# Heavy palletizing robot arm for keg lines

**Who and why**
- We supply builders of drinks-packing lines, who fit the arm into their own machines.
- They need a six-axis industrial robot arm that stacks full layers on pallets and lays the locator boards between layers of beer kegs.
- It is a middle-priced product: uptime sells it, but buyers compare quotes.

**Volume:** 300 a year.

**Performance**
- Payload 400 kg, tool included, with its centre on the tool axis up to 0.4 m ahead of the tool face.
- Reach 3.6 m from the vertical axis to the wrist's centre.
- Speeds: 80°/s on the three main axes, 100°/s on the next two, 160°/s at the tool.
- A full ±180° about the vertical axis.
- Repeatability ±0.5 mm.

**Fits into**
- Tool face to ISO 9409-1-200-6-M12.
- Arm mounted 700 mm above the floor, on its own stand, within 1.4 × 2.0 m of floor.
- At most 5.5 t complete, for the halls' lifting gear.
- Our separate 400 V cabinet, by plug-in cables.
- Air at 6 bar and 24 V at the tool in every position.
- Delivered with a tool for boards of 950 × 1,250 mm, 14 kg, with six keg seats.

**Duty and safety**
- Two shifts, in damp halls with splashes of beer and cleaning water.
- Gearboxes regreased without dismantling.
- Mechanical end stops on the main axes that hold at full load and speed (ISO 10218-1).

**Maker**
- A foundry for iron, steel and aluminium, with machine and plate shops.
- It pours no iron in very thick solid sections.
- Its boring heads don't hold the closest fits on large bores; those must be ground.

**Design reasoning**

## What 400 kg at full stretch does to each joint

I put the tool face 0.3 m ahead of the wrist's tilt axis, so the load's centre is 0.7 m from it: 400 × 9.81 × 0.7 = 2.75 kN m. With a forearm of 2.1 m, the load alone puts 400 × 9.81 × 2.8 = 11.0 kN m on the elbow.

Forearm, wrist and load are about 1,000 kg on a lower arm of 1.12 m, so 11 kN m at the shoulder. Arm and balancers raise this to an estimated 15.

The shoulder stands 410 mm ahead of the vertical axis. With the lower arm 78° forward and the forearm 13° below level, the reach is 410 + 1,120 sin 78° + 2,100 cos 13° + 250 sin 13° = 3,608 mm.

## Keeping weight off the elbow

| Choice | Taken | Rejected, at the brief's limits |
|---|---|---|
| Forearm drive | At the shoulder, through a crank of 700 mm and a parallel rod | Drive at the elbow: 178 kg of motor and reducer at 1.12 m add 2.0 kN m to the shoulder |
| Forearm balance | Solid weights on the crank's tail | None: 11.0 kN m from the load alone exceeds a 9 kN m reducer |
| Shoulder balance | Two spring cylinders | Weights: 6.8 kN m of relief at 0.7 m takes 990 kg against the springs' 210, which brings the whole to about 5.5 t and leaves nothing to the 5.5 t limit |
| Wrist motors | Behind the elbow, through nested shafts | At the wrist: 54 kg moved 2.6 m forward costs the forearm drive 1.4 kN m |
| Turn stop | Sliding dog | Fixed horn: lug and horn take 67 mm each way at 443 mm radius, or 8.7° |

The rod keeps the forearm's angle while the lower arm swings, so a level load stays level.

## Springs and weights against gravity

Each cylinder hangs from the elbow pin and pulls on a turret lug 270 mm above the shoulder. Three nested coils give 41 N/mm. From upright to 90° they shorten by 302 mm, so the pull rises from 2.4 to 2.4 + 0.302 × 41 = 14.8 kN. At a lever of 262 mm the pair gives 7.8 kN m.

The counterweights are 380 mm thick. At 310 mm they would leave J3 9.2 kN m, 2% over its reducer's rating. The 70 mm more weigh about 137 kg on the pair, and with the forearm 30° down take 137 × 9.81 × 0.83 = 1.1 kN m off it, which leaves a tenth in hand for the estimates.

| Axis | Needed at rest, kN m | Motor holds | Reducer rated |
|---|---|---|---|
| J1, vertical | none | 52 N m × 228 = 11.9 | 7.0 |
| J2, lower arm | 8.2 (estimate) | 52 × 225 = 11.7 | 9.0 |
| J3, forearm | 8.1 (estimate) | 11.7 | 9.0 |
| J4, roll | 2.87 (estimate) | 20 × 51/29 × 101 = 3.55 | 2.8 |
| J5, tilt | 2.87 (estimate) | 3.55 | 2.8 |
| J6, tool | none with a centred load | 20 × 51/29 × 65 = 2.29 | 1.75 |

All six reducers are cycloidal with their own main bearings, chosen for stiffness and small play. J4's tapered rollers are rated for a tilting moment of 8.8 kN m; wrist and load ask about 4.8 at rest and 7.9 in a hard move.

## Three shafts through one forearm

A 60 mm tube turns J4, a 40 mm tube inside it J5, and a 20 mm bar J6. They are located at the elbow only. Ahead of it every bearing floats, and the inner two slide on keys in the wrist's couplings, so differences in length don't load the bearings. Small bearings in rubber sleeves steady the inner shafts. They run at about 160/6 × 65 = 1,733 rpm; whirl is expected above 3,400.

Two mitre gears take J5 round the corner, and two mitre pairs with a spur pair take J6. Shims behind the mitre gears set their backlash.

## Stopping a loaded arm

Steel cups fold and are then renewed. On J1 the turret's lug pushes the dog 78 mm into a cup. 67 mm of that lets the lug reach the middle, and the rest is 1.4° of overrun. The cup takes 170 kN × 73 mm = 12.4 kJ, against an estimated 11.5. At the elbow a cup takes 240 kN × 33 mm = 7.9 kJ, against 6.6. Shorter cups guard both ends of J2.

## What the main pieces are made of

At 300 a year, patterns for sand casting pay and hollow shapes cost only cores.

| Pieces | Material | Process and what it asks |
|---|---|---|
| Base, turret, lower arm, link rod, elbow housing, wrist body, tilt housing | Ductile iron | Sand cast with draft and machining stock; close large seats ground |
| Crank, counterweights | Cast steel | The weights are up to 380 mm thick, beyond what the foundry pours in iron |
| Motor bells, gear cover | Cast iron | Sand cast; motor seats bored or ground |
| Forearm root and tube | Aluminium A356 | Sand cast round one core; hardened washers under the flange bolts; the tube's close 206 mm seat must be ground, which the model doesn't ask for yet |
| Pins, dog, shaft couplings | 42CrMo4 | Tempered stock, turned or flame-cut |
| Drive shafts, quill, hub sleeve | C45 | Turned or sawn, then ground |
| Balancer barrels, lids, pistons | S355 | Sawn and turned |
| Springs | Spring steel | Coiled here, peened and preset outside |
| Folding cups | S355 | Turned from normalised bar |
| Pedestal | S235 | Laser- and flame-cut, welded, then its seat milled |
| Gripper | 6061-T6 | Sawn and turned, then welded |

Motors, reducers, ground gears, bearings, seals, the conduit retractor and the tool swivel are bought.

## Leads past the turning joints

The trunk rises through the hollow J1 reducer, where loose cores take the twist. Its branch runs through the lower arm to the wrist motors. The shafts fill the wrist's bore, so air and 24 V go outside, in a conduit on top of the forearm. A sprung pulley moves 270 mm and pays out twice that. A swivel on the tool flange frees J6.

The board tool has four 80 mm cups. At half vacuum they hold 4 × 5,027 mm² × 0.05 N/mm² = 1,005 N, against the board's 137 N.

## Building and servicing it

Turret, J1 reducer and base are bolted together in a turning stand and set on the pedestal. Lower arm and crank are joined at their hub bearing and hoisted between the turret's cheeks; their reducers go in from outside. Then come elbow housing, rod and forearm. The shafts slide in from the rear as a pack, and the finished wrist slides onto their keys. Weights and balancers follow, then the harness.

Each reducer's grease bath has a plugged inlet and outlet. The balancers hold preloaded springs, so they are opened only under a press.

## Check against the brief

- **Payload:** missed by a little. J4 and J5 are 2 to 3% over their reducers' ratings: J6's reducer and the tool flange, 31 kg at about 0.25 m, add 0.08 to the load's 2.75, and the tilt housing adds an estimated 0.05. Their motors hold 3.55. J3 is within its rating: it needs 8.1 kN m with the load at its limit and the forearm 30° down, and the motor holds it with 8,100 / 225 = 36 of 52 N m. I won't release the arm for 400 kg until J4 and J5 have reducers rated for at least 3.2. Their frames are larger, so the forearm's end, the wrist body and the tilt housing have to be worked out round them, and the counterweights have to take whatever they add off J3. J2's 8.2 kN m, an estimate only 9% under its rating, has to be worked out again with them. The model doesn't have these reducers yet.
- **Reach:** met, 3,608 mm.
- **Speeds:** within the motors' limit for each axis on its own, as they need 2,960 to 3,050 rpm and allow 3,100, but not shown under full load. J2's 8.2 kN m at 80°/s take 11.4 kW from an 8 kW motor, so the motors' torque at speed and their heating over a cycle have to be worked out. The wrist's axes are coupled, though: with J4 and J5 at full speed too, J6's motor can need 2 × 29 rpm more, which is 0.2% too much, so the controller then holds the tool to 159°/s.
- **±180°:** met, with 1.4° before the cup folds.
- **Repeatability:** to be tested.
- **Tool face and 700 mm mounting height:** met. The swivel repeats the face's pilot and bolt circle 64 mm further out, but its dowel stands 80 mm from the centre, as its own screws take the standard's place. Buyers have yet to be asked whether that will do, with 0.34 m left from there to the load's centre; if not, the swivel must change.
- **Floor space:** met, 1,220 × 1,770 mm over the soles. The stand must be anchored: the stretched arm tips with about 34 kN m, against 5,120 × 9.81 × 0.61 = 31 from the weight of robot and load.
- **Mass:** met at an estimated 4.7 t, though 16% over my own budget of 4.07 t.
- **Cabinet:** met, 400 V motors and two sockets on the base.
- **Air and 24 V:** laid out for the wrist's whole ranges, but not shown to reach. The conduit's path at J4's ±360° with J5's ±122° has to be worked out against 540 mm of pay-out; conduit wear to be tested.
- **Board tool:** met by the sum above; to be tried on wet boards.
- **Regreasing:** met.
- **Two shifts, damp halls:** seals, paint and spring life to be tested. The life of reducers and bearings isn't worked out yet.
- **End stops:** to be tested, as the cups' forces are only calculated. Before that, the energies need working out with the motors still driving, and with J2 and J3 running against each other. J1's cup has 8% in hand on an estimate, and J2's, which take 170 kN × 24 mm = 4.1 kJ, have no figure against them. Cups that fall short must be longer. With the forearm raised, a cup like the elbow's stands on the turret and meets the crank about a degree past J3's 30° up. At the other end, 130° down, J3 has no cup of its own: those of J2 and the elbow start to stop it at 91 + 48 = 139° at the latest. The elbow's urethane buffer takes only 0.75 kJ, for slow contact.
- **Cost:** not costed.

Two trade-offs remain. The unloaded arm is overbalanced by up to 4.9 kN m, which J3 must hold the other way. J2 and J3 have their whole ranges only when they move together.

design.py (build123d, millimetres) builds the pieces and their assembly, and ends with product, the parts list, where each made piece names the folder of its shop programs. Its other words: bodies: what moves as one, the first standing still; joins: how the copies of a body hold; joints: a tree, each at 0 in the pose drawn; stops: copies that meet at the end of a range; loops: pins that close a linkage; couples: gears, screws, belts and cables; followers: pushed along until they touch; springs: their two ends; order: each copy with the way it comes from, and how far; show: about six seconds of the product at work; stands: false if it is held, hung or bolted down; mounted: what a wall, door or bench holds; pushed: stays until it is moved on; yearly: how many are made in a year; spec: the ratings, loads, sizes and flows of such a product; drives: what moves each axis; tools: tool points with their payload; harnesses: wires and cables with their ends, holds and runs, cut to length; tolerances: datums, sizes and fits that matter, by piece. Part 1 of 6:

FILE: design.py
"""Six-axis industrial arm for 400 kg, with parallel link, counterweight and two spring balancers, on its pedestal."""
import math
from bisect import bisect
from collections import namedtuple
from functools import cache
from itertools import accumulate

from build123d import *

# Each link has x forward, y to the robot's left and z up, with its origin on its own joint.

# ---- Axes
PEDESTAL_H = 700
SHOULDER_X, SHOULDER_Z = 410, 940
ARM_L = 1120
FOREARM_Z, FOREARM_L = 250, 2100
FLANGE_X = 300
CRANK_X, CRANK_Z, ROD_Y = -700, 5, 85  # the rod's pins on crank and elbow housing
J1, J2, J3, J4, J5 = 6, 38, 38, -90, 90
RANGES = {"J1": (-180, 180), "J2": (-64, 90), "J3": (-30, 130), "J4": (-360, 360), "J5": (-122, 122), "J6": (-360, 360)}
ELBOW_RANGE = (-65, 47)  # J3 - J2, which the controller keeps

# ---- Shop sizes
STOCK, DRAFT, LEAD_IN = 4, 1.5, 1
END_STOCK, END_DRAFT = 5.8, 1.1  # on machined faces that stand across the parting
SLIP, TIGHT = 0.04, 0.015  # a pilot's play comes off the spigot; a gear's grip comes off its ground bore, as bearings share its shaft
PITCH = {3: 0.5, 4: 0.7, 5: 0.8, 6: 1, 8: 1.25, 10: 1.5, 12: 1.75, 16: 2, 18: 1.5, 20: 2.5, 24: 2}
CLEAR = {3: 3.4, 4: 4.5, 5: 5.5, 6: 6.6, 8: 9, 10: 11, 12: 13.5, 16: 17.5, 20: 22}
HEAD = {3: (5.5, 2.5), 4: (7, 3), 5: (8.5, 4), 6: (10, 5), 8: (13, 6), 10: (16, 8), 12: (18, 10), 16: (24, 14), 20: (30, 17)}  # ISO 4762: head, key
Key = namedtuple("Key", "w h length seat hub")
SHAFT_KEY, WRIST_KEY, MAIN_KEY = Key(6, 6, 14, 3.5, 2.8), Key(8, 7, 36, 4, 3.3), Key(10, 8, 56, 5, 3.3)  # DIN 6885
TUBE_KEY = Key(6, 4, 22, 2.5, 1.6)  # DIN 6885-3, low for the hollow shafts
SHORT_KEY = TUBE_KEY._replace(length=16)
SLIDING_KEYS = {"J5": TUBE_KEY._replace(length=50), "J6": SHAFT_KEY._replace(length=50)}
WASHER_D, WASHER_T = 24, 2.5  # ISO 7089 M12, hardened: 55 kN press the aluminium with 180 MPa
DOWEL_D, DOWEL_L = 12, 24

# ---- Bearings and seals: bore, outside, width
SEAT_GRIP, SEAT_PLAY = {"small": 0.01, "large": 0.015}, 0.02  # a pressed ring's grip (k5, M6), to 50 mm and above; a sliding ring's play (g6, H7)


class Ring(namedtuple("Ring", "bore d w")):
    journal = property(lambda self: self.bore + SEAT_GRIP["large" if self.bore > 50 else "small"])
    seat = property(lambda self: self.d - SEAT_GRIP["large" if self.d > 50 else "small"])
    slip_journal = property(lambda self: self.bore - SEAT_PLAY)
    slip_seat = property(lambda self: self.d + SEAT_PLAY)


B6004, B6008, B6012, B6204, B6205 = Ring(20, 42, 12), Ring(40, 68, 15), Ring(60, 95, 18), Ring(20, 47, 14), Ring(25, 52, 15)
B6704, B6708, B61811, B61822, NEEDLES = Ring(20, 27, 4), Ring(40, 50, 6), Ring(55, 72, 9), Ring(110, 140, 16), Ring(20, 32, 16)
HUB_BEARING, ELBOW_BEARING, ROD_BEARING, EYE_BEARING = Ring(200, 260, 25), Ring(90, 140, 32), Ring(50, 80, 24), Ring(45, 75, 40)
PIPE_SEAL, ELBOW_SEAL, ROD_SEAL, TILT_SEAL, ROD_WIPER = Ring(90, 110, 12), Ring(100, 140, 12), Ring(60, 80, 8), Ring(115, 130, 7), Ring(40, 50, 7)
SHAFT_SEALS = {"J4": Ring(60, 90, 8), "J5": Ring(40, 55, 7), "J6": Ring(20, 32, 7)}
END_CAPS = {"Shoulder end cap": Ring(0, 60, 8), "Elbow end cap": Ring(0, 130, 12), "Wrist end cap": Ring(0, 42, 7)}
THIN_RELIEF, THIN_FLOAT = 131, 0.3  # the shoulders at the J1 input touch the outer rings only, and leave them end play
Clip = namedtuple("Clip", "d groove t width")
CLIPS = {"Forearm circlip": Clip(95, 98.5, 3, 5.5), "Wrist circlip": Clip(68, 71, 2.5, 6), "J6 circlip": Clip(42, 44.5, 1.75, 4), "Quill circlip": Clip(40, 37.5, 1.75, 4.4), "Lid ring": Clip(230, 233, 3, 5)}
CLIP_PLAY = 0.15

CORD, GROOVE = 3, (4.2, 2.3)  # O-rings: squeezed 23%, the groove 73% full
PIPE_RING, COVER_RING, SEAL_GRIP, GASKET_T, GASKET_SET = 102, 310, 0.3, 1, 0.8

# ---- Cycloidal reducers: z runs from the output face to the input side; the case's flange lies from z0 to z1
Reducer = namedtuple("Reducer", "carrier length spigot bore body flange z0 z1 tail hub_m hub_r hub_step hub_n rim_m rim_r rim_n spur_r sun spur_w ratio")
WAIST_GEAR = Reducer(420, 133, 200, 96, 520, 600, 95, 140, 12, 20, 175, 30, 4, 16, 280, 16, 142, 164, 16, 57)
MAIN_GEAR = Reducer(335, 125, 160, 60, 390, 460, 90, 120, 10, 20, 142, 20, 4, 16, 213, 18, 78, 36, 20, 225)
# Wrist and load tilt J4 with 4.8 kN m at rest and 7.9 at J3's peak. Its tapered rollers stand 104 apart and act as 190, so 8.8 kN m are 46 kN on a row that is rated 115
ROLL_GEAR = Reducer(180, 140, 110, 60, 206, 280, 6, 56, 80, 12, 78, 17, 4, 12, 128, 12, 57, 56, 14, 101)  # its bolts hold 7.7 kN m by friction, before the dowels
TILT_GEAR = Reducer(205, 95, 120, 60, 256, 316, 60, 105, 0, 12, 86, 17, 4, 12, 145, 12, 58, 46, 14, 101)  # and these 8.5
TURN_GEAR = Reducer(180, 73, 90, 36, 205, 250, 4, 46, 24, 12, 75, 40, 3, 10, 114, 12, 42, 26, 12, 65)
SPIGOT_H = 6
# New grease goes in on a reducer's input side, and drives the old through it to a port in the output face: radius and angle
OUTLETS, OUTLET_D, OUTLET_Z, OUTLET_RING = {WAIST_GEAR: (192, 270), MAIN_GEAR: (150, 0), ROLL_GEAR: (74, 103)}, 10, 34, 14
TAPER_M, TAPER_L, TAPER_SUNK = 18, 10, 2  # DIN 906 plugs seal in the thread, so they serve on cast skin; those with a bonded seal sit on machined faces

# ---- Servo motors: z runs from the flange's face to the encoder
Motor = namedtuple("Motor", "side corner flange pilot bolt_r m shaft shaft_l end_m stator brake cap key plug")
MAIN_MOTOR = Motor(180, 118, 20, 150, 100, 12, 35, 79, 12, 260, 330, 390, MAIN_KEY, 40)
WRIST_MOTOR = Motor(130, 84, 14, 110, 72.5, 8, 28, 56, 10, 200, 265, 325, WRIST_KEY, 23)
SHAFT_COLLAR = 8

# ---- Gears
WAIST_MODULE, WAIST_PINION, WAIST_WHEEL = 3, 22, 88
WRIST_MODULE, WRIST_PINION, WRIST_WHEEL, CROSS_TEETH = 2.5, 29, 51, 56
# They run at 9 to 13 m/s, so all are ground after hardening: stock gears, bored to order, on hubs of our own where they need one
# The mitres are Zerol gears, which thrust outward only; the slight bow of their teeth is left out
MITRE_MODULE, BACKLASH, MITRE_SHIM = 5, 0.2, 0.5  # backlash of a pair; a shim behind each mitre gear is picked to set it


class Mitre(namedtuple("Mitre", "teeth face bore front rim hub back boss")):
    seat = property(lambda self: self.back + MITRE_SHIM)


TILT_MITRE, TURN_MITRE = Mitre(20, 18, 40 - TIGHT, 49, 60, 56, 78.5, 50), Mitre(13, 13, 20 - TIGHT, 28, 43, 28, 45.5, 28)
WAIST_CENTRES = WAIST_MODULE * (WAIST_PINION + WAIST_WHEEL) / 2
WRIST_CENTRES = WRIST_MODULE * (WRIST_PINION + WRIST_WHEEL) / 2
IDLER_X = WRIST_MODULE * CROSS_TEETH

# ---- Pedestal
TABLE_W, TABLE_L, TABLE_T, TABLE_HOLE, TABLE_SEAT, SKIM = 1200, 1750, 40, 460, 1120, 1.5
SIDE_T, LEG_W, APRON_H, GUSSET, SIDE_IN = 15, 170, 190, 70, 12
TABLE_RIB_Y, SOLE, SOLE_T = 275, 260, 20

# ---- Base
FOOT_PLAN = [(490, 190, 70), (270, 410, 70), (-270, 410, 70), (-490, 190, 70), (-490, -190, 70), (-270, -410, 70), (270, -410, 70), (490, -190, 70)]
FOOT_H, BASE_H, BASE_DECK, BASE_CEILING = 40, 325, 205, 168
BASE_NECK = [(0, 10), (398, 10), (398, 44), (386, 52, 12), (368, BASE_H, 8), (348, BASE_H, 8), (338, BASE_DECK - 1, 14), (226, BASE_DECK - 1), (216, BASE_DECK + STOCK), (0, BASE_DECK + STOCK)]
BASE_ROOM = [(0, -60), (362, -60), (366, -STOCK), (354, BASE_CEILING + 1, 24), (212, BASE_CEILING + 1), (202, BASE_CEILING - STOCK), (146, BASE_CEILING - STOCK), (96, 186), (96, BASE_DECK + STOCK), (95.5, 230), (0, 230)]
BASE_RIB, RIB_T, RIB_ANGLES = [(362, 30), (452, 30), (446, 140, 50), (374, 300), (362, 300)], 34, (17, 61, 119)
EYEBOLT_R, EYEBOLT_Z, EYEBOLT_ANGLES = 428, 150, (39, 141)
ANCHOR_R, ANCHOR_ANGLES, DOWEL_AT = 445, (32, 50, 130, 148), [(445, 0), (-440, 200)]
PANEL_X, PANEL_Z, BOX_W, BOX_H, WINDOW_W, WINDOW_Z = -496, 104, 344, 206, 290, (32, 176)
BASE_POST_AT, BASE_CLAMP_TURN = (276, -76), 28  # the trunk is clamped across the base from the panel

# ---- Stops. On the connector box a dog slides ahead of the turret's lug, so that J1 has its whole turn before it meets a cup
STOP_X, STOP_Z, STOP_W, STOP_END, STOP_FRAME_T, STOP_LEDGE, STOP_COVER_T = -443, BOX_H - STOCK, 106, 37, 40, 14, 20
DOG_FOOT, DOG_HORN, DOG_H, DOG_TRAVEL, DOG_PLAY = (120, 55), (50, 34), 90, 78, 1.5  # the horn yields at 250 kN
STOP_BOLTS, STOP_DOWELS = ([(s * x, y) for s in (-1, 1) for x in row for y in (-40, 40)] for row in ((25, 80, 125), (102,)))
BUFFER_D, BUFFER_H = 80, 40  # urethane, at the elbow: it takes 0.75 kJ
# A mild steel cup takes a crash by folding over 70% of its wall, and is then renewed
Cup = namedtuple("Cup", "d bore floor length")
STOP_CUP = Cup(43, 36, 10, 115)  # 170 kN over 73 mm are 12.4 kJ; J1 brings 11.5 at full reach, load and speed
CRASH_CUP = Cup(60, 52, 8, 56)  # 240 kN over 33 mm are 7.9 kJ; the forearm brings 6.6 with its load, its motor and its fall
SHOULDER_CUP = STOP_CUP._replace(floor=6, length=40)  # at both ends of J2
FOLD_ROOM = 16  # what the folds add to a cup's diameter

# ---- Turret. Rows: along, from, to, half width, fullness
WAIST_Z = BASE_DECK + WAIST_GEAR.z1
DECK_Z, GEAR_ROOF, WAIST_MOTOR_Z, WAIST_MOTOR_ANGLE = 445, 412, 460, 250
CHEEK_IN, HUB_Y = 205, 200
TURRET_ROWS = [(330, -432, 436, 432, 2), (385, -432, 462, 432, 2.1), (460, -392, 535, 415, 2.4), (550, -250, 612, 380, 3.2), (660, -100, 672, 352, 4.6), (800, 60, 700, 340, 6),
               (SHOULDER_Z + 288, SHOULDER_X - 288, SHOULDER_X + 288, 338, 7)]
TURRET_ROOM = [(DECK_Z, -362, 476, 382, 362), (550, -196, 566, 346, 255), (660, -48, 630, 322, 175), (800, 108, 662, 310, 125), (SHOULDER_Z, 160, 660, 308, 105)]  # z, from, to, half width, corner
CHEEK_ROOM = [(238, -270), (253, -195), (253, 195), (238, 270)]
TURRET_GAP = [(-540, 372), (-280, 446), (250, 480), (420, 647), (790, 589), (790, 1300), (-540, 1300)]
TURRET_SIDE = [(-418, WAIST_Z - 7), (900, WAIST_Z - 7), (900, 1400), (-328, 1400), (-328, 458)]  # the back is sloped for the counterweight
MOTOR_BAY = [(-360, 451), (84, 466), (84, 900), (-360, 900)]
LUG_R, LUG_Y, LUG_T = 270, 348, 54
TURRET_LUG = [(-170, 190), (170, 190), (0, 372, 62)]
STOP_LUG_Z, STOP_LUG_W = 266, 84
STOP_LUG = [(412, 400), (412, STOP_LUG_Z - 3, 12), (505, STOP_LUG_Z - 3, 12), (505, 340, 20), (470, 400)]
SHOULDER_CUPS_AT = [(606, -45, 622, 9), (346, -164, 622, -64)]  # x, y, z and lean: J2 forward, then J2 backward
TURRET_CUP_AT = (-107, ROD_Y, 456, -20)  # under the crank at J3's upper end
CUP_RIB, CUP_FACE, CUP_BOSS = [(400, 655), (400, 430), (340, 430)], 98, 82  # a rib from the right cheek carries the backward cup, and bosses the others
DECK_PLUG_R, FRONT_CAPS_AT = 106, [(634, -60, 585, 122), (587, 47, 518, 128)]
GLAND_X, GLAND_Z, GLAND_Y, GLAND_PAD, GLAND_PLATE, GLAND_HOLE = 205, 625, 376, 130, 100, 72

# ---- Motor bell
BELL_T, BELL_H, BELL_ROOF, BELL_PLUG_AT = 25, 140, 32, (150, 0, 94)
BELL_NOTCH, BELL_LEDGE_X, BELL_LEDGE_T = [(134, -48, 16), (200, -48), (200, 48), (134, 48, 16)], 120, 16
BELL_WALL = [(191, -STOCK), (230, -STOCK), (229, BELL_T + STOCK), (194, BELL_T + STOCK), (182, 70, 60), (132, BELL_H + STOCK, 8), (71, BELL_H + STOCK), (70, BELL_H - BELL_ROOF), (130, BELL_H - BELL_ROOF, 8), (166, 60, 46), (174, MAIN_GEAR.tail - 3), (190, MAIN_GEAR.tail - 3)]

# ---- Lower arm
ARM_ROWS = [(-255, -255, 255, 194, 6), (150, -212, 272, 196, 6), (330, -118, 290, 204, 6), (520, -72, 292, 222, 6), (760, -70, 248, 238, 6), (950, -96, 172, 246, 6), (ARM_L + 122, -122, 122, 248, 6)]
ARM_WALL, EAR_IN, EAR_Y, EAR_BOSS, HUB_T = 20, 188, 255, 104, 42
HUB_SLOT, HUB_STEP, HUB_BEARING_Y = (-135, 14), 75, 87
SLEEVE_PILOT, SLEEVE_COLLAR, SLEEVE_COLLAR_T, SLEEVE_BORE, SLEEVE_BOLT_R = 150, 220, 8, 130, 87  # a ground sleeve carries the hub bearing
SLEEVE_GRIP = 0.04  # m5 in a ring of 200
ARM_THROAT = [(330, 1015), (40, 985), (-24, 745), (-250, 700), (-250, 1320), (330, 1320)]
CRANK_WAY = [(360, -330), (360, 135), (205, 150), (-88, 432, 20), (-130, 560), (-420, 560), (-420, -330)]
HUB_NOTCH, HUB_NOTCH_Y = [(-320, -220), (-205, -220), (-205, 240), (-320, 240)], 52  # for the rod, with the elbow wide open
ARM_BUFFER_AT, WAY_DRAFT = (124, 70, 1005, 0), 2
OPEN_CUP_AT, SHUT_CUP_AT = (-34, ROD_Y, 756, -65), (50, 146)  # the elbow's tail meets the first 345 from its axis, and the crank the second at 310
ARM_BULKHEAD, BULKHEAD_Y = [(-38, 747), (-30, 765), (300, 611), (292, 593)], 30  # carries the first to the front wall, beside the cables' way
SHUT_PAD = [(-120, 460), (-82, 500), (10, 412), (10, 334)]  # thickens the wall behind the second
DRAIN_RIB = [(170, -22), (250, -22), (250, 22), (170, 22)]  # on the right hub
ARM_LIP = [(-62, 716), (-28, 790), (-6, 780), (-44, 690)]  # across the back
ARM_HORN = [(-190, -66), (-270, -40), (-358, -40), (-358, 6, 10), (-190, 104)]  # on the right hub: it meets the cup at J2's backward end
ARM_STOP_RIB = [(205, 198), (310, 198), (310, 222), (205, 222)]  # inside the front wall, where that meets the cup at J2's forward end
HUB_WAY = [(-390, -330), (340, -330), (340, 40), (-262, 40), (-262, 80), (-390, 80)]  # the slot between the hubs, and beside the horn
# A hollow is blended into the left side. Along the arm, and across it as shares of its depth from the back: where the hollow begins, reaches its floor, leaves it and ends
ARM_HOLLOW, ARM_HOLLOW_ALONG, ARM_HOLLOW_ACROSS = 48, (230, 500, 800, 1030), (0.08, 0.42, 0.62, 0.9)
HAND_HOLE_AT, HAND_HOLE_Y, HAND_HOLE, HAND_COVER = (105, 495), -226, 140, 190
ARM_POSTS = [(50, 330, -198), (75, 670, -228)]  # x, z, seat

# ---- Crank, counterweights and rod
FORK_W, FORK_GAP = 190, 106
CRANK_SIDE = [(226, -226, 225), (-110, -226, 300), (-560, -128, 300), (-790, -83, 100), (-903, -8, 60), (-1086, -112, 110), (-1256, -8, 120), (-1226, 344, 130), (-900, 286, 160), (-700, 112, 200), (-455, 102, 80), (-385, 168, 30), (-170, 186, 100), (-70, 226, 225), (226, 226, 225)]
CRANK_ROOM = [(-630, -80, 40), (-780, -60, 50), (-790, 60, 30), (-790, 330), (-470, 200), (-470, 47, 12), (-600, 0, 60)]  # for the rod's eye, open above
# The rod's shank leans back into a trough in the tail: its floor's start and slope, and its section across and above that floor
TROUGH_AT, TROUGH_SLOPE, TROUGH_L, TROUGH = (-760, 4), 41, 520, [(-36, 0, 20), (36, 0, 20), (41, 250), (-41, 250)]
CRANK_DISH = [(192, -192, 190), (-105, -192, 200), (-555, -96, 20), (-555, -54, 20), (-430, 32, 100), (-362, 130, 20), (-160, 147, 100), (-65, 192, 190), (192, 192, 190)]
ROD_WAY, ROD_WAY_Y = [(-490, 0), (110, 0), (110, 260), (-490, 260)], 117  # the upper rim is lower where the rod lies over it
CRANK_PANEL, CRANK_PANEL_Y = [(-240, -150, 30), (-570, -80, 50), (-570, 56, 50), (-420, 56, 60), (-350, 122, 30), (-240, 130, 30)], 171  # sunk into the left side
# Each weight flares into the crank and tapers outward. Rows: out from the crank, and the corners: front, bottom, back, top, brow
WEIGHT_PARTING = 82
WEIGHT_ROWS = [(WEIGHT_PARTING, [(-722, 121, 26), (-1086, -105, 105), (-1249, -5, 115), (-1220, 337, 125), (-903, 280, 148)]),
               (102, [(-756, 140, 34), (-1085, -104, 105), (-1248, -5, 115), (-1219, 336, 125), (-904, 279, 138)]),
               (146, [(-780, 154, 44), (-1084, -102, 105), (-1246, -5, 115), (-1217, 333, 125), (-907, 277, 120)]),
               (245, [(-798, 164, 50), (-1081, -98, 100), (-1242, -4, 110), (-1211, 324, 125), (-917, 272, 110)]),
               (325, [(-822, 168, 50), (-1077, -92, 92), (-1234, -3, 100), (-1200, 302, 115), (-932, 259, 100)]),
               (362, [(-848, 166, 46), (-1075, -80, 80), (-1221, 2, 88), (-1186, 280, 100), (-947, 242, 90)]),
               (380, [(-884, 160, 36), (-1076, -57, 62), (-1199, 10, 70), (-1168, 255, 82), (-962, 220, 70)])]
WEIGHT_POCKET, WEIGHT_FLOOR = [(-908, 158, 26), (-1078, -20, 40), (-1168, 28, 44), (-1146, 226, 50), (-972, 200, 50)], 345
WEIGHT_BOLTS = [(-975, 150), (-1045, 165), (-1112, 180), (-1040, 82), (-1120, 105), (-1100, 30)]
WEIGHT_WEB, WEIGHT_SPOT, WEIGHT_WELL = 250, 36, 46  # each bolt's head sits in a well, and another faces the crank, as deep as the parting
WEIGHT_PINS, WEIGHT_PIN_D, WEIGHT_PIN_L, WEIGHT_PIN_IN = [(-1170, 120), (-925, 170)], 20, 60, 30  # the weight hangs on these until it is bolted
WEIGHT_EYE = (-1020, 270, 287, 9, 10)  # tapped for a lifting eye: x, out from the crank, z, lean and tilt
WEIGHT_CAP_AT = (-865, 160, 235, 44, 5)  # a capped thread for the transport bracket, likewise
ROD_EYE, ROD_W, ROD_SHANK = 62, 90, 54
ROD_PIN_FLANGE, ROD_PIN_R, PIN_FLANGE = 100, 41, 188
SHIM_T = 1  # picked in steps of 0.05 to preload the tapered rollers of rod and elbow, and to set the drive shafts' end play

# ---- Elbow housing and forearm. Rows: along, from, to, half width, fullness below and above, widest line
ELBOW_Y, ELBOW_GAP, ELBOW_BOSS, ELBOW_WALL = 180, 112, 96, 16
NOSE_X, GEAR_WALL_X, GEAR_FACE_X, GEAR_COVER_T = 170, -245, -365, 25
ELBOW_ROWS = [(-380, 60, 434, 184, (2.1, 2), 250), (-290, 40, 424, 176, (3, 2), 250), (-170, -48, 408, 172, (5, 2), 250), (-70, -104, 404, 172, (6, 2), 250), (10, -116, 406, 173, (6, 2), 250),
              (80, -78, 416, 176, (5, 2), 250), (135, 20, 432, 182, (2.8, 2), 250), (185, 64, 434, 184, (2, 2), 250)]
ELBOW_TAIL = [(-50, -66), (CRANK_X - 72, CRANK_Z - 72, 70), (CRANK_X - 72, CRANK_Z + 74, 68), (-360, 50), (-300, 100), (-50, 100)]
TAIL_SLOT = [(-420, -150), (-840, -150), (-840, 160), (-470, 160)]
TAIL_ROOM = [(-480, -30), (-290, -30, 20), (-262, -48, 20), (-226, -48, 14), (-226, 84, 14), (-310, 84, 14), (-356, 32, 20), (-480, 36)]  # the floor is thick where it meets the crash cup
TAIL_FLUTE, TAIL_FLUTE_Y = [(-240, -30, 11), (-590, 14, 11), (-587, 38, 11), (-237, -6, 11)], 172  # along the left side
ELBOW_MOUTH = [(124, 104), (128, 50, 8), (200, 46), (200, -190), (-215, -190), (-198, 104)]
ELBOW_GLAND, ELBOW_POST = (-95, 290, -178), (20, 165, -170)  # x, z, seat
WRIST_MOTOR_ANGLES = {"J4": 90, "J5": 330, "J6": 210}
COVER_R, COVER_BOLT_R, GEAR_ROOM = 184, 166, 296
JOINT_X, BAND_X = 888, 1764
ROLL_TAIL_X = BAND_X - ROLL_GEAR.tail
MID_WALL_X, FRONT_WALL_X, WALL_POCKET = JOINT_X - 40, ROLL_TAIL_X - 64, 25  # the walls that carry the J4 shaft
ROOT_BOLT_R, ROOT_PILOT, JOINT_BOLT_R, JOINT_PILOT, FOREARM_FLANGE = 169, 270, 142, 210, 26
ROOT_SKIN = [(0, NOSE_X - 24), (182, NOSE_X - 24), (182, NOSE_X + 28), (157, NOSE_X + 40, 10), (152, 520, 900), (134, JOINT_X - 52, 16), (156, JOINT_X - 32, 4), (156, JOINT_X + 16), (0, JOINT_X + 16)]
ROOT_ROOM = [(131, NOSE_X - 90), (124, NOSE_X - 20), (124, NOSE_X + 30), (144, NOSE_X + 70, 30), (140, 520, 900), (123, JOINT_X - 76, 10), (42, JOINT_X - 72), (42, JOINT_X - 36), (101, JOINT_X - 33), (101, JOINT_X + 80)]
TUBE_SKIN = [(0, JOINT_X - 24), (156, JOINT_X - 24), (156, JOINT_X + 28), (130, JOINT_X + 40, 10), (116, BAND_X - 40, 10), (141, BAND_X - 28), (141, BAND_X + 16), (0, BAND_X + 16)]
TUBE_ROOM = [(100, JOINT_X - 90), (94, JOINT_X - 20), (94, JOINT_X + 30), (117, JOINT_X + 76, 30), (106, FRONT_WALL_X - 38, 10), (42, FRONT_WALL_X - 35), (42, FRONT_WALL_X + STOCK),
             (105, FRONT_WALL_X + 6, 8), (105, ROLL_TAIL_X - 4), (99, ROLL_TAIL_X + 8), (99, BAND_X + 80)]
HOLDER_SEATS, REGULATOR_SEAT, RAIL_SEATS = [(1030, 134), (1565, 124)], (290, 161, 25), [(480, 156, 75), (740, 145, 75)]  # x, radius and angle on the forearm
JUNCTION_AT, ELBOW_PORT_AT = (80, 0, 436), (-312, 184, 285)
TUBE_PORT, ELBOW_NIPPLE_AT = (ROLL_TAIL_X - 32, 121, 90), (102, 129)

# ---- Wrist
WRIST_X = BAND_X + ROLL_GEAR.z1 - FOREARM_L
TILT_Y, CARTRIDGE_Y, CASE_FLOOR, CASE_Y, CASE_R, BARREL_X = 85, 88, 120, 166, 100, 230
NECK_ROWS = [(WRIST_X - 14, -112, 112, 112, 2), (-248, -110, 110, 110, 2), (-185, -90, 90, 76, 2.4), (-118, -78, 78, 57, 3), (-80, -76, 76, 59, 2.8), (-40, -74, 74, 72, 2.6)]
NECK_FLANGE = [(122, WRIST_X - 18), (122, WRIST_X + 20, 3), (100, WRIST_X + 24)]
WRIST_NOSE = [(0, -102), (62, -102), (66, -66, 14), (85, -36, 40), (85, 38, 20), (105, 60, 4), (105, 98), (0, 98)]
NOSE_ROOM = [(34, -150), (34, -62), (52, -58, 10), (74, -24, 40), (74, 26, 40), (56, 58), (56, 150)]
NECK_ROOM = [(51, WRIST_X - 70), (51, WRIST_X + 33), (70, WRIST_X + 58, 10), (57, -185, 60), (40, -122, 10), (27, -104), (27, -67), (41, -67), (60, -48), (60, -36)]  # 5 clear of quill and mitre gear
TILT_RING_IN, TILT_RING_R = 100, 160
TILT_BRIDGE = [(0, -110), (70, -110), (70, -80, 6), (57, -64, 20), (52, -44, 20), (52, 28, 20), (30, 56), (0, 56)]
TILT_BARREL = [(0, 132), (50, 138), (125, 198, 14), (125, BARREL_X + 14), (0, BARREL_X + 14)]
TILT_WEB = [(10, 116, 200, 44, 2.5), (70, 113, 214, 62, 2.6), (105, 108, 216, 84, 2.6), (140, 112, 190, 80, 2.4)]
CARTRIDGE_NOSE, CARTRIDGE_COLLAR, CARTRIDGE_R = 76, TILT_SEAL.bore, 47
CASE_SCREWS = [(-89, 0), *((x, s * z) for s in (1, -1) for x, z in ((-52, 72), (30, 89), (115, 89), (197, 69)))]
CAP_D, CAP_H, CAP_BOLT_R = 266, 32, 123
SHIELD_D, SHIELD_H, SHIELD_Z = 220, 26, 116
NOSE_CAP_X, NECK_PORT_AT, SHIELD_PORT_AT, TILT_PORT_AT = 82, (-200, -89), (80, 0), (169, 0, 91, -51)
TOOL_D, TOOL_T, TOOL_BOLT_R, TOOL_PILOT = 250, 24, 100, 125  # ISO 9409-1-200-6-M12

# ---- Drive shafts in the forearm: outside, bore, the back of its wheel's teeth, and both ends
# The three are located at the elbow alone, in a stack between gear wall and cover. Every bearing ahead of it floats, and J5 and J6 slide in the wrist's couplings
Shaft = namedtuple("Shaft", "d bore wheel rear front")
SHAFTS = {"J4": Shaft(60, 52, -300, -271, ROLL_TAIL_X - 29), "J5": Shaft(40, 30, -330, -314, FOREARM_L - 260), "J6": Shaft(20, 0, -360, -381, FOREARM_L - 203)}
NESTED = {"J4": "J5", "J5": "J6"}  # each tube, and the shaft in it
WHEEL_FACE, WHEEL_LIP, COUPLING_GAP, STACK_FLOAT = 20, 2, 3, 0.1
PINION_SEAT, WHEEL_SEATS, HUB_SHOULDER = 48, {"J4": 85, "J5": 65}, 6
STEADY_X, RING_LIP = {"J5": [824], "J6": [420, 1150]}, 1  # bearings in rubber rings, which take up the drawn tubes' scatter, put whirl above 3400 rpm; the shafts run at 1730
QUILL_Z, QUILL_FLANGE, QUILL_BOLT_R, STUB_BEARING_Z, COUPLING_END = (44.5, 174), 84, 36, 155, 322  # back from the J5 axis
CROSS_HUB, CROSS_FACE = 8, 24

# ---- Balancers: z runs from the elbow pin to the turret's lug
BALANCER_Y, BARREL_D, BARREL_BORE, BARREL_Z = 420, 245, 230, (60, 760)
LID_T, LID_RIM, ROD_LID_Z, ROD_LID_RIM, ROD_LID_T = 25, 10, 746, 22, 44  # the springs hold the rod lid against its ring
PISTON_Z, PISTON_RIM, PISTON_T, GUIDE_RING = 88, 21, 35, Ring(225, BARREL_BORE - 0.2, 15)
PLUNGER_D, PLUNGER_M, PLUNGER_IN, BUSH_L = 40, 24, 29, 32
Spring = namedtuple("Spring", "wire d coils free step")
# Three nested springs, the middle one left-handed, share 41 N/mm: they work from 90 MPa upright to 415 at J2 = 75 and 515 at 90, a third of their strength. Each stands on the steps that centre the next
SPRINGS = {"Outer spring": Spring(20, 221, 10.5, 680, 0), "Middle spring": Spring(16, 175, 13.5, 672, 4), "Inner spring": Spring(13, 137, 16.5, 635, 8)}
EYE_R, EYE_T, EYE_L, EYE_KEEPER = 55, 45, 88, 88  # collar and washer shut the eye in
LUG_COLLAR = 76  # the motor bell comes off past it

# ---- Cable ways and the connector panel
POST_D, POST_LONG, POST_SHORT, POST_THREAD = 13, 185, 112, 20
SHEET_T, BRACKET_T, BRACKET_Y, BRACKET_FOOT = 4, 8, -118, 62
BRACKET_POSTS, BRACKET_SCREWS = [(58, 770), (195, 650), (391, 774)], [(140, -76), (360, -76)]
GROMMET_D, CABLE_Y, TRUNK_D, BRANCH_D, MOTOR_LEADS_D = 40, -65, 39, 26, 18
CLAMP_W, CLAMP_WALL = 16, 3
PANEL_W, PANEL_H, PANEL_T = 340, 194, 6
Socket = namedtuple("Socket", "x cut screws")
SOCKET_W, SOCKETS = 36, {"Power socket": Socket(-62, 112, 130), "Signal socket": Socket(0, 84, 103)}  # housings of size 24 B and 16 B
AIR_AT, EARTH_AT, BATTERY_X, BATTERY_LEAD, BATTERY_SCREWS = (-118, -40), (-118, 40), 88, 38, [(0, -62), (0, 62)]
EARTH_WASHER_T, LEAD_HOLE = 0.7, 12
BOARD_AT, BOARD_W, BOARD_H, BOARD_T, BOARD_GAP = (86, -22), 96, 70, 1.6, 12
BOARD_HOLES = [(x, y) for x in (-43, 43) for y in (-30, 30)]
BOARD_PLUGS, ENCODER_PLUGS = {"J1": (-16, -20), "J2": (-18, 22), "J3": (24, -20), "J4": (18, 22)}, {"J2": ("J1", "J2", "J3"), "J4": ("J4", "J5", "J6")}
ENCODER_NETS = {j: ["ENC5V", "GND", f"{j}_A", f"{j}_B", "BAT", "GND", "SCREEN"] for j in RANGES}
CONTROLLER_NETS = ["+5V", "GND", *(net for nets in ENCODER_NETS.values() for net in nets[2:4]), "SCREEN"]
HOLDER_H, CONDUIT, CONDUIT_D, GUIDE_BORE, EYE_WALL = 128, 23, 31, 44, 12
CONDUIT_L, ROUND_THE_WRIST = 3190, [(1790, 40, 470), (1890, 95, 400), (1990, 135, 335), (2105, 140, 310), (2210, 105, 320), (2295, 20, 360), (2355, -110, 420), (2360, -230, 445), (2310, -305, 415)]
RAIL_X, RAIL_W, RAIL_H, RAIL_GRIP = (230, 850), 40, 60, 46
PULLEY_X, PULLEY_R, PULLEY_Z, ANCHOR_X, GUIDE_X = 310, 68, 93, 680, 800
RAIL_CLIPS, CLIP_AT, CLIP_W = {"rear": (300, 5.7), "foot": (480, 14.3), "front": (660, 14.3)}, (26, 12), 16  # along the rail, and the bundle that each grips
KEEPER_X, KEEPER_Y, KEEPER_D = 370, 96, 18  # two rollers beside the rail keep the conduit's strands on the pulley
CARRIAGE_L, PULLEY_TRAVEL, SPRING_ROD_AT, SPRING_ROD_D, RAIL_BLOCK = 70, 270, (-36, 40), 12, 15

# ---- Swivel on the tool flange: it takes air and four leads through J6. Its ring stands still with the tilt housing
SWIVEL_L, SWIVEL_RING, SWIVEL_RING_Z, SWIVEL_CORE, SWIVEL_SINK = 64, 272, (4, 42), 232, (20, 13)
SWIVEL_INLET, INLET_D, INLET_R, INLET_DEPTH, OUTLET_ANGLES = 35, 38, 176, 40, (202, 218)  # the conduit's gland: its angle from the J5 axis, size and reach; where lead and hose leave the core
TORQUE_ARM_W, TORQUE_ARM_T, TORQUE_ARM_SCREWS = 64, 8, [(185, -18), (185, 18)]

# ---- Gripper: x runs out of the flange, z up. The boom slopes down behind the wrist to the frame
TOOL_PLATE_D, TOOL_PLATE_T, PLATE_DOWEL = 236, 20, [(0, 80)]
BOOM, BOOM_WALL, BOOM_DROP, BOOM_SLOPE, BOX_CORNER = 60, 6, 250, 45, 3
SPINE_W, SPINE_H, SPINE_WALL, SPINE_OFF, FRAME_SKEW = 160, 40, 5, -100, -8  # the frame lies square to the keg line
CUP_X, CUP_Y, CUP_H, CUP_ARM_L = 62, 205, 45, 170  # the cups stand on the two lands between the keg seats
MAST_AT, MAST_W, MAST_T, MAST_L = (64, 135), 100, 20, 235
EJECTOR_W, EJECTOR_H, EJECTOR_T, EJECTOR_Z, EJECTOR_SCREWS = 130, 96, 42, 210, [(-35, 0), (35, 0)]
LEAD_CLIP_AT, LEAD_CLIP_H, LEAD_CLIP_D = 200, 12, 11.5  # on the boom's far side
LOCATOR_W, LOCATOR_L, LOCATOR_T, KEG_X, KEG_Y = 950, 1250, 10, 235, 410


# ======== Geometry that the pieces share

def at(x, y, z, way):
    """A work plane whose z points along way, such as "-Y"."""
    return Plane((x, y, z), (0, 1, 0) if way[1] == "X" else (1, 0, 0), tuple(int(way[0] + "1") * (k == way[1]) for k in "XYZ"))


def leaning(x, y, z, lean):
    """A work plane whose z leans forward from upright."""
    return Plane((x, y, z), (0, 1, 0), (math.sin(math.radians(lean)), 0, math.cos(math.radians(lean))))


def drafted(a, b, along, parting, y, draft=DRAFT):
    """A work plane on a side that is drawn from a parting across y: so far along its edge from corner a to corner b."""
    edge = leaning(a[0], parting, a[1], math.degrees(math.atan2(b[1] - a[1], a[0] - b[0])))
    return Plane(edge.location * Rot(0, math.copysign(draft, y - parting), 0) * Pos(y - parting, along))


def over(plane):
    """The same plane, seen from its other side."""
    return Plane(plane.origin, plane.x_dir, -plane.z_dir)


def polar(r, angle):
    return r * math.cos(math.radians(angle)), r * math.sin(math.radians(angle))


def circle_of(r, count, start=None):
    return [polar(r, (180 / count if start is None else start) + 360 * k / count) for k in range(count)]


def pilot(d):
    """A milled bore for a spigot of size d, with play beyond the mill's scatter."""
    return d + (0.2 if d > 180 else 0.1)


def hub_bolts(g):
    """A reducer's carrier bolts: three groups between its spur gears."""
    return [polar(g.hub_r, middle + g.hub_step * (k - (g.hub_n - 1) / 2)) for middle in (60, 180, 300) for k in range(g.hub_n)]


def hub_dowels(g):
    return circle_of(g.hub_r, 3, 0)


def rim_bolts(g):
    return circle_of(g.rim_r, g.rim_n)


def oblong(x0, y0, x1, y1, r=0):
    return [(x0, y0, r), (x1, y0, r), (x1, y1, r), (x0, y1, r)]


def outline(corners):
    """The face inside corners (x, y) or (x, y, radius)."""
    points, bends, edges = [Vector(*c[:2]) for c in corners], [], []
    for k, p in enumerate(points):
        a, b = (points[k - 1] - p).normalized(), (points[(k + 1) % len(points)] - p).normalized()
        r, half = (*corners[k], 0)[2], math.radians(a.get_angle(b)) / 2
        bends.append((p + a * (r / math.tan(half)), p + (a + b).normalized() * (r / math.sin(half) - r), p + b * (r / math.tan(half))) if r else (p,))
    for bend, after in zip(bends, bends[1:] + bends[:1]):
        if len(bend) == 3:
            edges.append(Edge.make_three_point_arc(*bend))
        if (after[0] - bend[-1]).length > 1e-6:
            edges.append(Edge.make_line(bend[-1], after[0]))
    face = Face(Wire(edges))
    return face if face.normal_at().Z > 0 else Face(Wire([e.reversed() for e in edges[::-1]]))


def spun(plane, corners):
    """The half section (r, z) revolved about the plane's z."""
    return plane * Solid.revolve(Plane.XZ * outline(corners), 360, Axis.Z)


def filled(corners):
    """A half section closed along its axis."""
    return [(0, corners[0][1]), *corners, (0, corners[-1][1])]


def drum(plane, d, z0, z1):
    return Solid.make_cylinder(d / 2, z1 - z0, plane.offset(z0))


def prism(plane, corners, z0, z1):
    return Solid.extrude(plane.offset(z0) * outline(corners), plane.z_dir * (z1 - z0))


def slab(plane, corners, down, up, edge=0, draft=DRAFT):
    """An outline on the parting plane, drawn out to both sides with draft; edge rounds its two rims."""
    with BuildPart() as p:
        for amount in filter(None, (up, -down)):
            extrude(outline(corners), abs(amount), dir=(0, 0, amount), taper=draft) if amount > 0 else add(mirror(extrude(outline(corners), -amount, taper=draft, mode=Mode.PRIVATE), Plane.XY, mode=Mode.PRIVATE))
        if edge:
            rims = p.edges().group_by(Axis.Z)
            fillet((rims[-1] if up else []) + (rims[0] if down else []), edge)
    return plane * p.part.solid()


def section(x, y0, y1, half, n0, n1, crown, hollow=None):
    """The outline across X at x: y0 to y1 on the parting, half to each side of it, widest at crown. n0 and n1: 2 an ellipse, 6 nearly square. hollow gives how deep the upper side is sunk."""
    edges, lean = [], min(math.tan(math.radians(DRAFT + 1)) * half, 0.3 * (y1 - y0))
    for side in (1, -1):
        points, ways = [], []
        for end, n in ((y1, n1), (y0, n0)):
            turns = [k * math.pi / 400 for k in range(201)]
            rise = [math.sin(t) ** (2 / n) for t in turns]
            fine = [Vector(x, crown + math.copysign(abs(end - crown) - lean * r, end - crown) * (math.cos(t) ** (2 / n) if r < 1 else 0), side * half * r) for t, r in zip(turns, rise)]
            run = [0, *accumulate((b - a).length for a, b in zip(fine, fine[1:]))]
            spots = [(bisect(run, s := run[-1] * k / 8) - 1, s) for k in range(8)]
            points.append([*(fine[i] + (fine[i + 1] - fine[i]) * ((s - run[i]) / (run[i + 1] - run[i])) for i, s in spots), fine[-1]])
            ways.append(Vector(0, -lean, side * half * (1 if end == y1 else -1)).normalized() * (run[-1] / 8))
        points = [p - Vector(0, 0, hollow(x, (p.Y - y0) / (y1 - y0)) if hollow and side > 0 else 0) for p in points[0] + points[1][-2::-1]]
        edges.append(Edge.make_spline(points, ways, parameters=list(range(17)), scale=False))
    return Wire(edges)


def barrel(row, depth):
    """Rows that close an end over depth as a barrel about the pull."""
    x, y0, y1, half, n0, n1, crown = row
    return [(x + depth * (1 - math.sqrt(1 - f * f)), crown + (y0 - crown) * f, crown + (y1 - crown) * f, half * (1 - (1 - f) ** 4 * 1.3), n0, n1, crown)
            for f in (0.12, 0.2, 0.3, 0.4, 0.5, 0.6, 0.7, 0.8, 0.87, 0.93, 0.97, 0.99, 1)]


def even(rows, count):
    """Rows at even steps, on curves that pass through the given ones and never overshoot them."""
    steps = [math.hypot(b[0] - a[0], max(abs(v - u) for u, v in zip(a[1:4], b[1:4]))) for a, b in zip(rows, rows[1:])]
    rates = [[(v - u) / h for u, v in zip(a, b)] for a, b, h in zip(rows, rows[1:], steps)]
    slopes = [rates[0], *([2 * p * q / (p + q) if p * q > 0 else 0 for p, q in zip(a, b)] for a, b in zip(rates, rates[1:])), rates[-1]]
    for i in range(count):
        s, k = i * sum(steps) / (count - 1), 0
        while k < len(steps) - 1 and s > steps[k]:
            s, k = s - steps[k], k + 1
        t, h = s / steps[k], steps[k]
        yield [(1 + 2 * t) * (1 - t) ** 2 * a + t * (1 - t) ** 2 * h * p + t * t * (3 - 2 * t) * b + t * t * (t - 1) * h * q for a, b, p, q in zip(rows[k], rows[k + 1], slopes[k], slopes[k + 1])]


def body(plane, rows, wall=0, start=0, end=0, hollow=None):
    """A smooth solid lofted along the plane's x; with wall, the room inside it. start and end close it as barrels of those radii."""
    rows = [(*r[:4], *(r[4] if isinstance(r[4], tuple) else (r[4], r[4])), r[5] if len(r) > 5 else (r[1] + r[2]) / 2) for r in rows]
    near = [(rows[max(k - 1, 0)], rows[min(k + 1, len(rows) - 1)]) for k in range(len(rows))]
    rows = [(r[0], *(r[i] + way * wall * math.hypot(1, (b[i] - a[i]) / (b[0] - a[0])) for i, way in ((1, 1), (2, -1), (3, -1))), *r[4:]) for r, (a, b) in zip(rows, near)]
    if start:
        rows = barrel((rows[0][0] + wall, *rows[0][1:]), start - wall) + rows[1:]
    if end:
        rows = rows[:-1] + barrel((rows[-1][0] - wall, *rows[-1][1:]), wall - end)[::-1]
    return Solid.make_loft([plane * section(*r, hollow) for r in even(rows, 10 + 5 * bool(start) + 5 * bool(end))])


def swell(v, begins, full, leaves, ends):
    """0 outside, 1 from full to leaves, and tangent to both between."""
    return math.sin(math.pi / 2 * min(max(min((v - begins) / (full - begins), (ends - v) / (ends - leaves)), 0), 1)) ** 2


def block(plane, rows, count):
    """A smooth solid lofted along the plane's z through rows (z, corners)."""
    flat = [(z, *(v for corner in corners for v in corner)) for z, corners in rows]
    return Solid.make_loft([(plane.offset(z) * outline([v[k:k + 3] for k in range(0, len(v), 3)])).outer_wire() for z, *v in even(flat, count)])


UPRIGHT = Plane((0, 0, 0), (0, 0, 1), (0, 1, 0))  # rows along z that span x
ACROSS = Plane((0, 0, 0), (0, 1, 0), (0, 0, -1))  # rows along y that span x


# ======== Machined features. Each stands on a plane whose z points out of the metal

class Seat(namedtuple("Seat", "plane d inner high points", defaults=(0, 14, [(0, 0)]))):
    """A flat ring or spot face from inner to d, cleared for high above it."""
    def solids(self):
        return [drum(self.plane.shift_origin(self.plane.from_local_coords(p)), self.d, 0, self.high) for p in self.points]


class Pad(namedtuple("Pad", "plane corners high", defaults=(14,))):
    """A flat face inside an outline."""
    def solids(self):
        return [prism(self.plane, self.corners, 0, self.high)]


class Spigot(namedtuple("Spigot", "plane d outer high")):
    """A pilot that stands high on a flat face of diameter outer."""
    def solids(self):
        r, h = self.d / 2, self.high
        return [spun(self.plane, [(r, 0), (self.outer / 2, 0), (self.outer / 2, h + 14), (0, h + 14), (0, h), (r - LEAD_IN, h), (r, h - LEAD_IN)])]


class BackFace(namedtuple("BackFace", "plane d inner high")):
    """A flat ring that is cut from the far side with a disc cutter."""
    def solids(self):
        return [spun(self.plane, oblong(self.inner / 2, 0, self.d / 2, self.high))]


class Bore(namedtuple("Bore", "plane d depth cored ground", defaults=(None, False))):
    """A bore with its lead-in; cored is the hole's size before, if that is more than the stock smaller. Close fits beyond the boring head, or in line from two sides, are ground."""
    def solids(self):
        r = self.d / 2
        return [spun(self.plane, filled([(r, -self.depth), (r, -LEAD_IN), (r + LEAD_IN, 0)]))]


class Groove(namedtuple("Groove", "plane bore")):
    """An O-ring's groove in a face."""
    def solids(self):
        r = (self.bore + CORD) / 2
        return [spun(self.plane, oblong(r - GROOVE[0] / 2, -GROOVE[1], r + GROOVE[0] / 2, 0))]


class Recess(namedtuple("Recess", "plane d floor z0 z1")):
    """A groove round a bore or shaft of size d, to the diameter floor."""
    def solids(self):
        return [spun(self.plane, oblong(self.d - self.floor / 2, self.z0, self.floor / 2, self.z1))]


class Holes(namedtuple("Holes", "plane points d depth kind sink deep", defaults=("drill", None, None))):
    """Holes that are drilled through or to a point ("blind"), reamed blind ("ream"), tapped blind ("tap") or tapped through ("nut"); sink is a counterbore's size and depth; deep, how far the drill goes in all."""
    @property
    def drill(self):
        return self.d - {"drill": 0, "blind": 0, "ream": 0.3}.get(self.kind, PITCH.get(self.d))

    @property
    def drilled(self):
        return self.deep or self.depth + (3 * PITCH[self.d] if self.kind == "tap" else 2 * (self.kind == "ream"))

    def solids(self):
        r, core = self.d / 2, (self.d if self.kind == "nut" else self.drill) / 2
        point = core * math.tan(math.radians(31)) * (self.kind in ("tap", "ream", "blind"))
        wall = [(0, -self.drilled - point), (core, -self.drilled)]
        wall += [(core, -self.depth), (r, -self.depth)] * (core < r)
        wall += [(r, -self.sink[1]), (self.sink[0] / 2, -self.sink[1]), (self.sink[0] / 2, 0)] if self.sink else [(r, 0)]
        hole = spun(Plane.XY, [*wall, (0, 0)])
        return [self.plane * Pos(*p) * hole for p in self.points]


def apart(a, b):
    """Whether two bounding boxes leave a gap."""
    return max(*(a.min - b.max), *(b.min - a.max)) > 1


def machine(cuts):
    """Takes the features off the part that is being built, one after the other; those that lie apart go in one pass."""
    done = []
    for solid in (solid for cut in cuts for solid in cut.solids()):
        box = solid.bounding_box()
        done.append((max((k + 1 for k, other, _ in done if not apart(box, other)), default=0), box, solid))
    for turn in sorted({k for k, _, _ in done}):
        add([solid for k, _, solid in done if k == turn], mode=Mode.SUBTRACT, clean=False)


def cored(skin, cores):
    with BuildPart() as p:
        add(skin, clean=False)
        for core in cores:
            add(core, mode=Mode.SUBTRACT, clean=False)
    return p.part


CENTRE = [(0, 0)]
GLAND_SCREWS = circle_of(GLAND_PAD / 2 - 14, 4)


def gland_cuts(plane):
    return [Seat(plane, GLAND_PAD + 12, GLAND_HOLE - 10, 10), Holes(plane, GLAND_SCREWS, 6, 11, "tap")]


def post_cuts(plane, wall=22):
    return [Seat(plane, 36, 0, 12), Holes(plane, CENTRE, 16, wall, "nut")]


def stud_hole(plane, depth, kind="nut"):
    return Holes(plane, CENTRE, 12, depth, kind)


def taper_port(plane, depth):
    return Holes(plane, CENTRE, TAPER_M, depth, "nut")


def drain(seat, g, depth, rim):
    """Where a reducer's old grease leaves the link on its output face: so deep under that seat, at the radius rim."""
    return Plane(seat.location * Rot(0, 0, OUTLETS[g][1]) * at(rim, 0, -depth, "+X").location)


def drain_cuts(seat, g, depth, rim, rise=0):
    """A drilling from the reducer's port, and one from the plug to meet it; rise is how far a sloping skin stands over the rim."""
    r, angle = OUTLETS[g]
    return [Holes(drain(seat, g, depth, rim + rise), CENTRE, TAPER_M, TAPER_L + 5 + rise, "tap", deep=rim + rise - r), Holes(seat, [polar(r, angle)], OUTLET_D, depth, "blind")]


def dowel_holes(plane, points):
    return Holes(plane, points, DOWEL_D, DOWEL_L / 2 + 1, "ream")


def nipple_cuts(plane, point, depth):
    """An M8 port, and the drilling behind it."""
    return [Holes(plane, [point], 5, depth), Holes(plane, [point], 8, 9, "tap")]


def clip_groove(plane, name, depth):
    """The groove of a circlip that holds something depth under the plane."""
    clip = CLIPS[name]
    return Recess(plane, clip.d, clip.groove, -depth, clip.t + CLIP_PLAY - depth)


# ======== Castings: the outer body, its cores, and what is machined

ANCHORS = [polar(ANCHOR_R, s * a) for a in ANCHOR_ANGLES for s in (1, -1)]

PANEL = Plane((PANEL_X, 0, PANEL_Z), (0, -1, 0), (-1, 0, 0))
PANEL_SCREWS = [(x, z) for x in (-156, -52, 52, 156) for z in (-84, 84)]
BASE_POST = at(*BASE_POST_AT, BASE_DECK - STOCK, "+Z")
STOP_SEAT = leaning(STOP_X, 0, STOP_Z, 0)
EYEBOLTS = [polar(EYEBOLT_R, s * a) for a in EYEBOLT_ANGLES for s in (1, -1)]
BASE_CUTS = [
    Seat(at(0, 0, 0, "-Z"), 1100, 716, STOCK + 1),
    Seat(at(0, 0, BASE_CEILING, "-Z"), 420, 270, 6),
    Holes(at(0, 0, BASE_CEILING, "-Z"), hub_bolts(WAIST_GEAR), CLEAR[20], 44),
    Holes(at(0, 0, 0, "-Z"), ANCHORS, CLEAR[20], FOOT_H + 6),
    Holes(at(0, 0, 0, "-Z"), [(x, -y) for x, y in DOWEL_AT], 20, 24, "ream"),
    Seat(at(0, 0, BASE_DECK, "+Z"), 460, 180, 6),
    Bore(at(0, 0, BASE_DECK, "+Z"), pilot(WAIST_GEAR.spigot), 24),
    Seat(at(0, 0, FOOT_H, "+Z"), 34, 0, 6, ANCHORS),
    Seat(at(0, 0, EYEBOLT_Z, "+Z"), 44, 0, 6, EYEBOLTS),
    Holes(at(0, 0, EYEBOLT_Z, "+Z"), EYEBOLTS, 20, 36, "tap"),
    *post_cuts(BASE_POST, 34),
    Pad(STOP_SEAT, oblong(-BOX_W / 2 - 6, -STOP_W / 2 - 1, BOX_W / 2 + 6, STOP_W / 2 + 9), 6),
    Holes(STOP_SEAT, STOP_BOLTS, 12, STOP_Z - WINDOW_Z[1], "nut"),
    dowel_holes(STOP_SEAT, STOP_DOWELS),
    Pad(PANEL, oblong(-190, -112, 190, 108), 16),
    Holes(PANEL, PANEL_SCREWS, 6, 12, "tap")]
BASE_DRAIN = at(0, 0, BASE_DECK, "+Z"), WAIST_GEAR, 19, 378
BASE_JIG = drain_cuts(*BASE_DRAIN)


@cache
def base_skin():
    sole = Plane.XY.offset(-STOCK)
    with BuildPart() as p:
        add(slab(sole, FOOT_PLAN, 0, FOOT_H + STOCK + 3, 8, 3))
        add(spun(Plane.XY, BASE_NECK))
        rib = prism(Plane.XZ, BASE_RIB, -RIB_T, RIB_T) & slab(Plane.XY, oblong(340, -RIB_T / 2 - 4, 490, RIB_T / 2 + 4), 0, BASE_H)
        add([Rot(0, 0, s * a) * rib for a in RIB_ANGLES for s in (1, -1)])
        horn = slab(Plane.XY.offset(30), [(364, -28), (464, -28, 24), (464, 28, 24), (364, 28)], 0, EYEBOLT_Z - 28, 4)
        add([Rot(0, 0, s * a) * horn for a in EYEBOLT_ANGLES for s in (1, -1)])
        add(slab(sole, oblong(PANEL_X - END_STOCK, -BOX_W / 2 - 4, -290, BOX_W / 2 + 4), 0, BOX_H + STOCK, draft=END_DRAFT) - drum(Plane.XY, 716, -10, BASE_H))
    return p.part


@cache
def base_cores():
    return [spun(Plane.XY, BASE_ROOM) + prism(Plane.YZ, oblong(-WINDOW_W / 2, WINDOW_Z[0], WINDOW_W / 2, WINDOW_Z[1], 14), PANEL_X - 60, -280)]


def make_base():
    with BuildPart() as p:
        add(cored(base_skin(), base_cores()), clean=False)
        machine(BASE_CUTS + BASE_JIG)
    return p.part


def cheek(side, y):
    return at(SHOULDER_X, side * y, SHOULDER_Z, "+Y" if side > 0 else "-Y")


def lug(side):
    return at(SHOULDER_X, side * LUG_Y, SHOULDER_Z + LUG_R, "+Y" if side > 0 else "-Y")


def turret_gland(side):
    return at(GLAND_X, side * GLAND_Y, GLAND_Z, "+Y" if side > 0 else "-Y")


CHEEK_Y = HUB_Y + MAIN_GEAR.z0
WAIST_MOTOR = Plane((*polar(WAIST_CENTRES, WAIST_MOTOR_ANGLE), WAIST_MOTOR_Z), (1, 0, 0), (0, 0, 1))
STOP_SOLE = at(458, 0, STOP_LUG_Z, "-Z")
TURRET_CUTS = [
    Seat(at(0, 0, WAIST_Z, "-Z"), 640, 496, 6),
    Pad(STOP_SOLE, oblong(-50, -46, 50, 46), 8),
    Bore(at(0, 0, WAIST_Z, "-Z"), pilot(WAIST_GEAR.body), 14, 508),
    Holes(at(0, 0, WAIST_Z, "-Z"), rim_bolts(WAIST_GEAR), 16, 28, "tap"),
    Seat(at(0, 0, GEAR_ROOF, "-Z"), 170, 96, 6),
    Bore(at(0, 0, GEAR_ROOF, "-Z"), B61822.slip_seat, B61822.w + THIN_FLOAT, 102, True),
    Bore(at(0, 0, GEAR_ROOF + B61822.w + THIN_FLOAT, "-Z"), THIN_RELIEF, 2 - THIN_FLOAT, 102),
    Bore(at(0, 0, GEAR_ROOF + B61822.w + 2, "-Z"), PIPE_SEAL.d, 18),
    Seat(over(WAIST_MOTOR.offset(GEAR_ROOF + 3 - WAIST_MOTOR_Z)), MAIN_MOTOR.pilot + 10, 136, 6),
    Bore(over(WAIST_MOTOR.offset(GEAR_ROOF + 3 - WAIST_MOTOR_Z)), pilot(MAIN_MOTOR.pilot), 52),
    BackFace(WAIST_MOTOR, 244, 0, 6),
    *(cut for s in (1, -1) for cut in (
        Seat(lug(s), 100, 0, 6),
        Bore(lug(s), EYE_BEARING.bore, 46, 0),
        Seat(cheek(s, CHEEK_Y), MAIN_GEAR.flange + 4, 376, 8),
        Bore(cheek(s, CHEEK_Y), pilot(MAIN_GEAR.body), 38, ground=True),  # in line; the play lets each case follow its carrier until the bell is bolted
        Holes(cheek(s, CHEEK_Y), rim_bolts(MAIN_GEAR), 16, 36, "nut"),
        *gland_cuts(turret_gland(s))))]
DECK = at(0, 0, DECK_Z, "+Z")
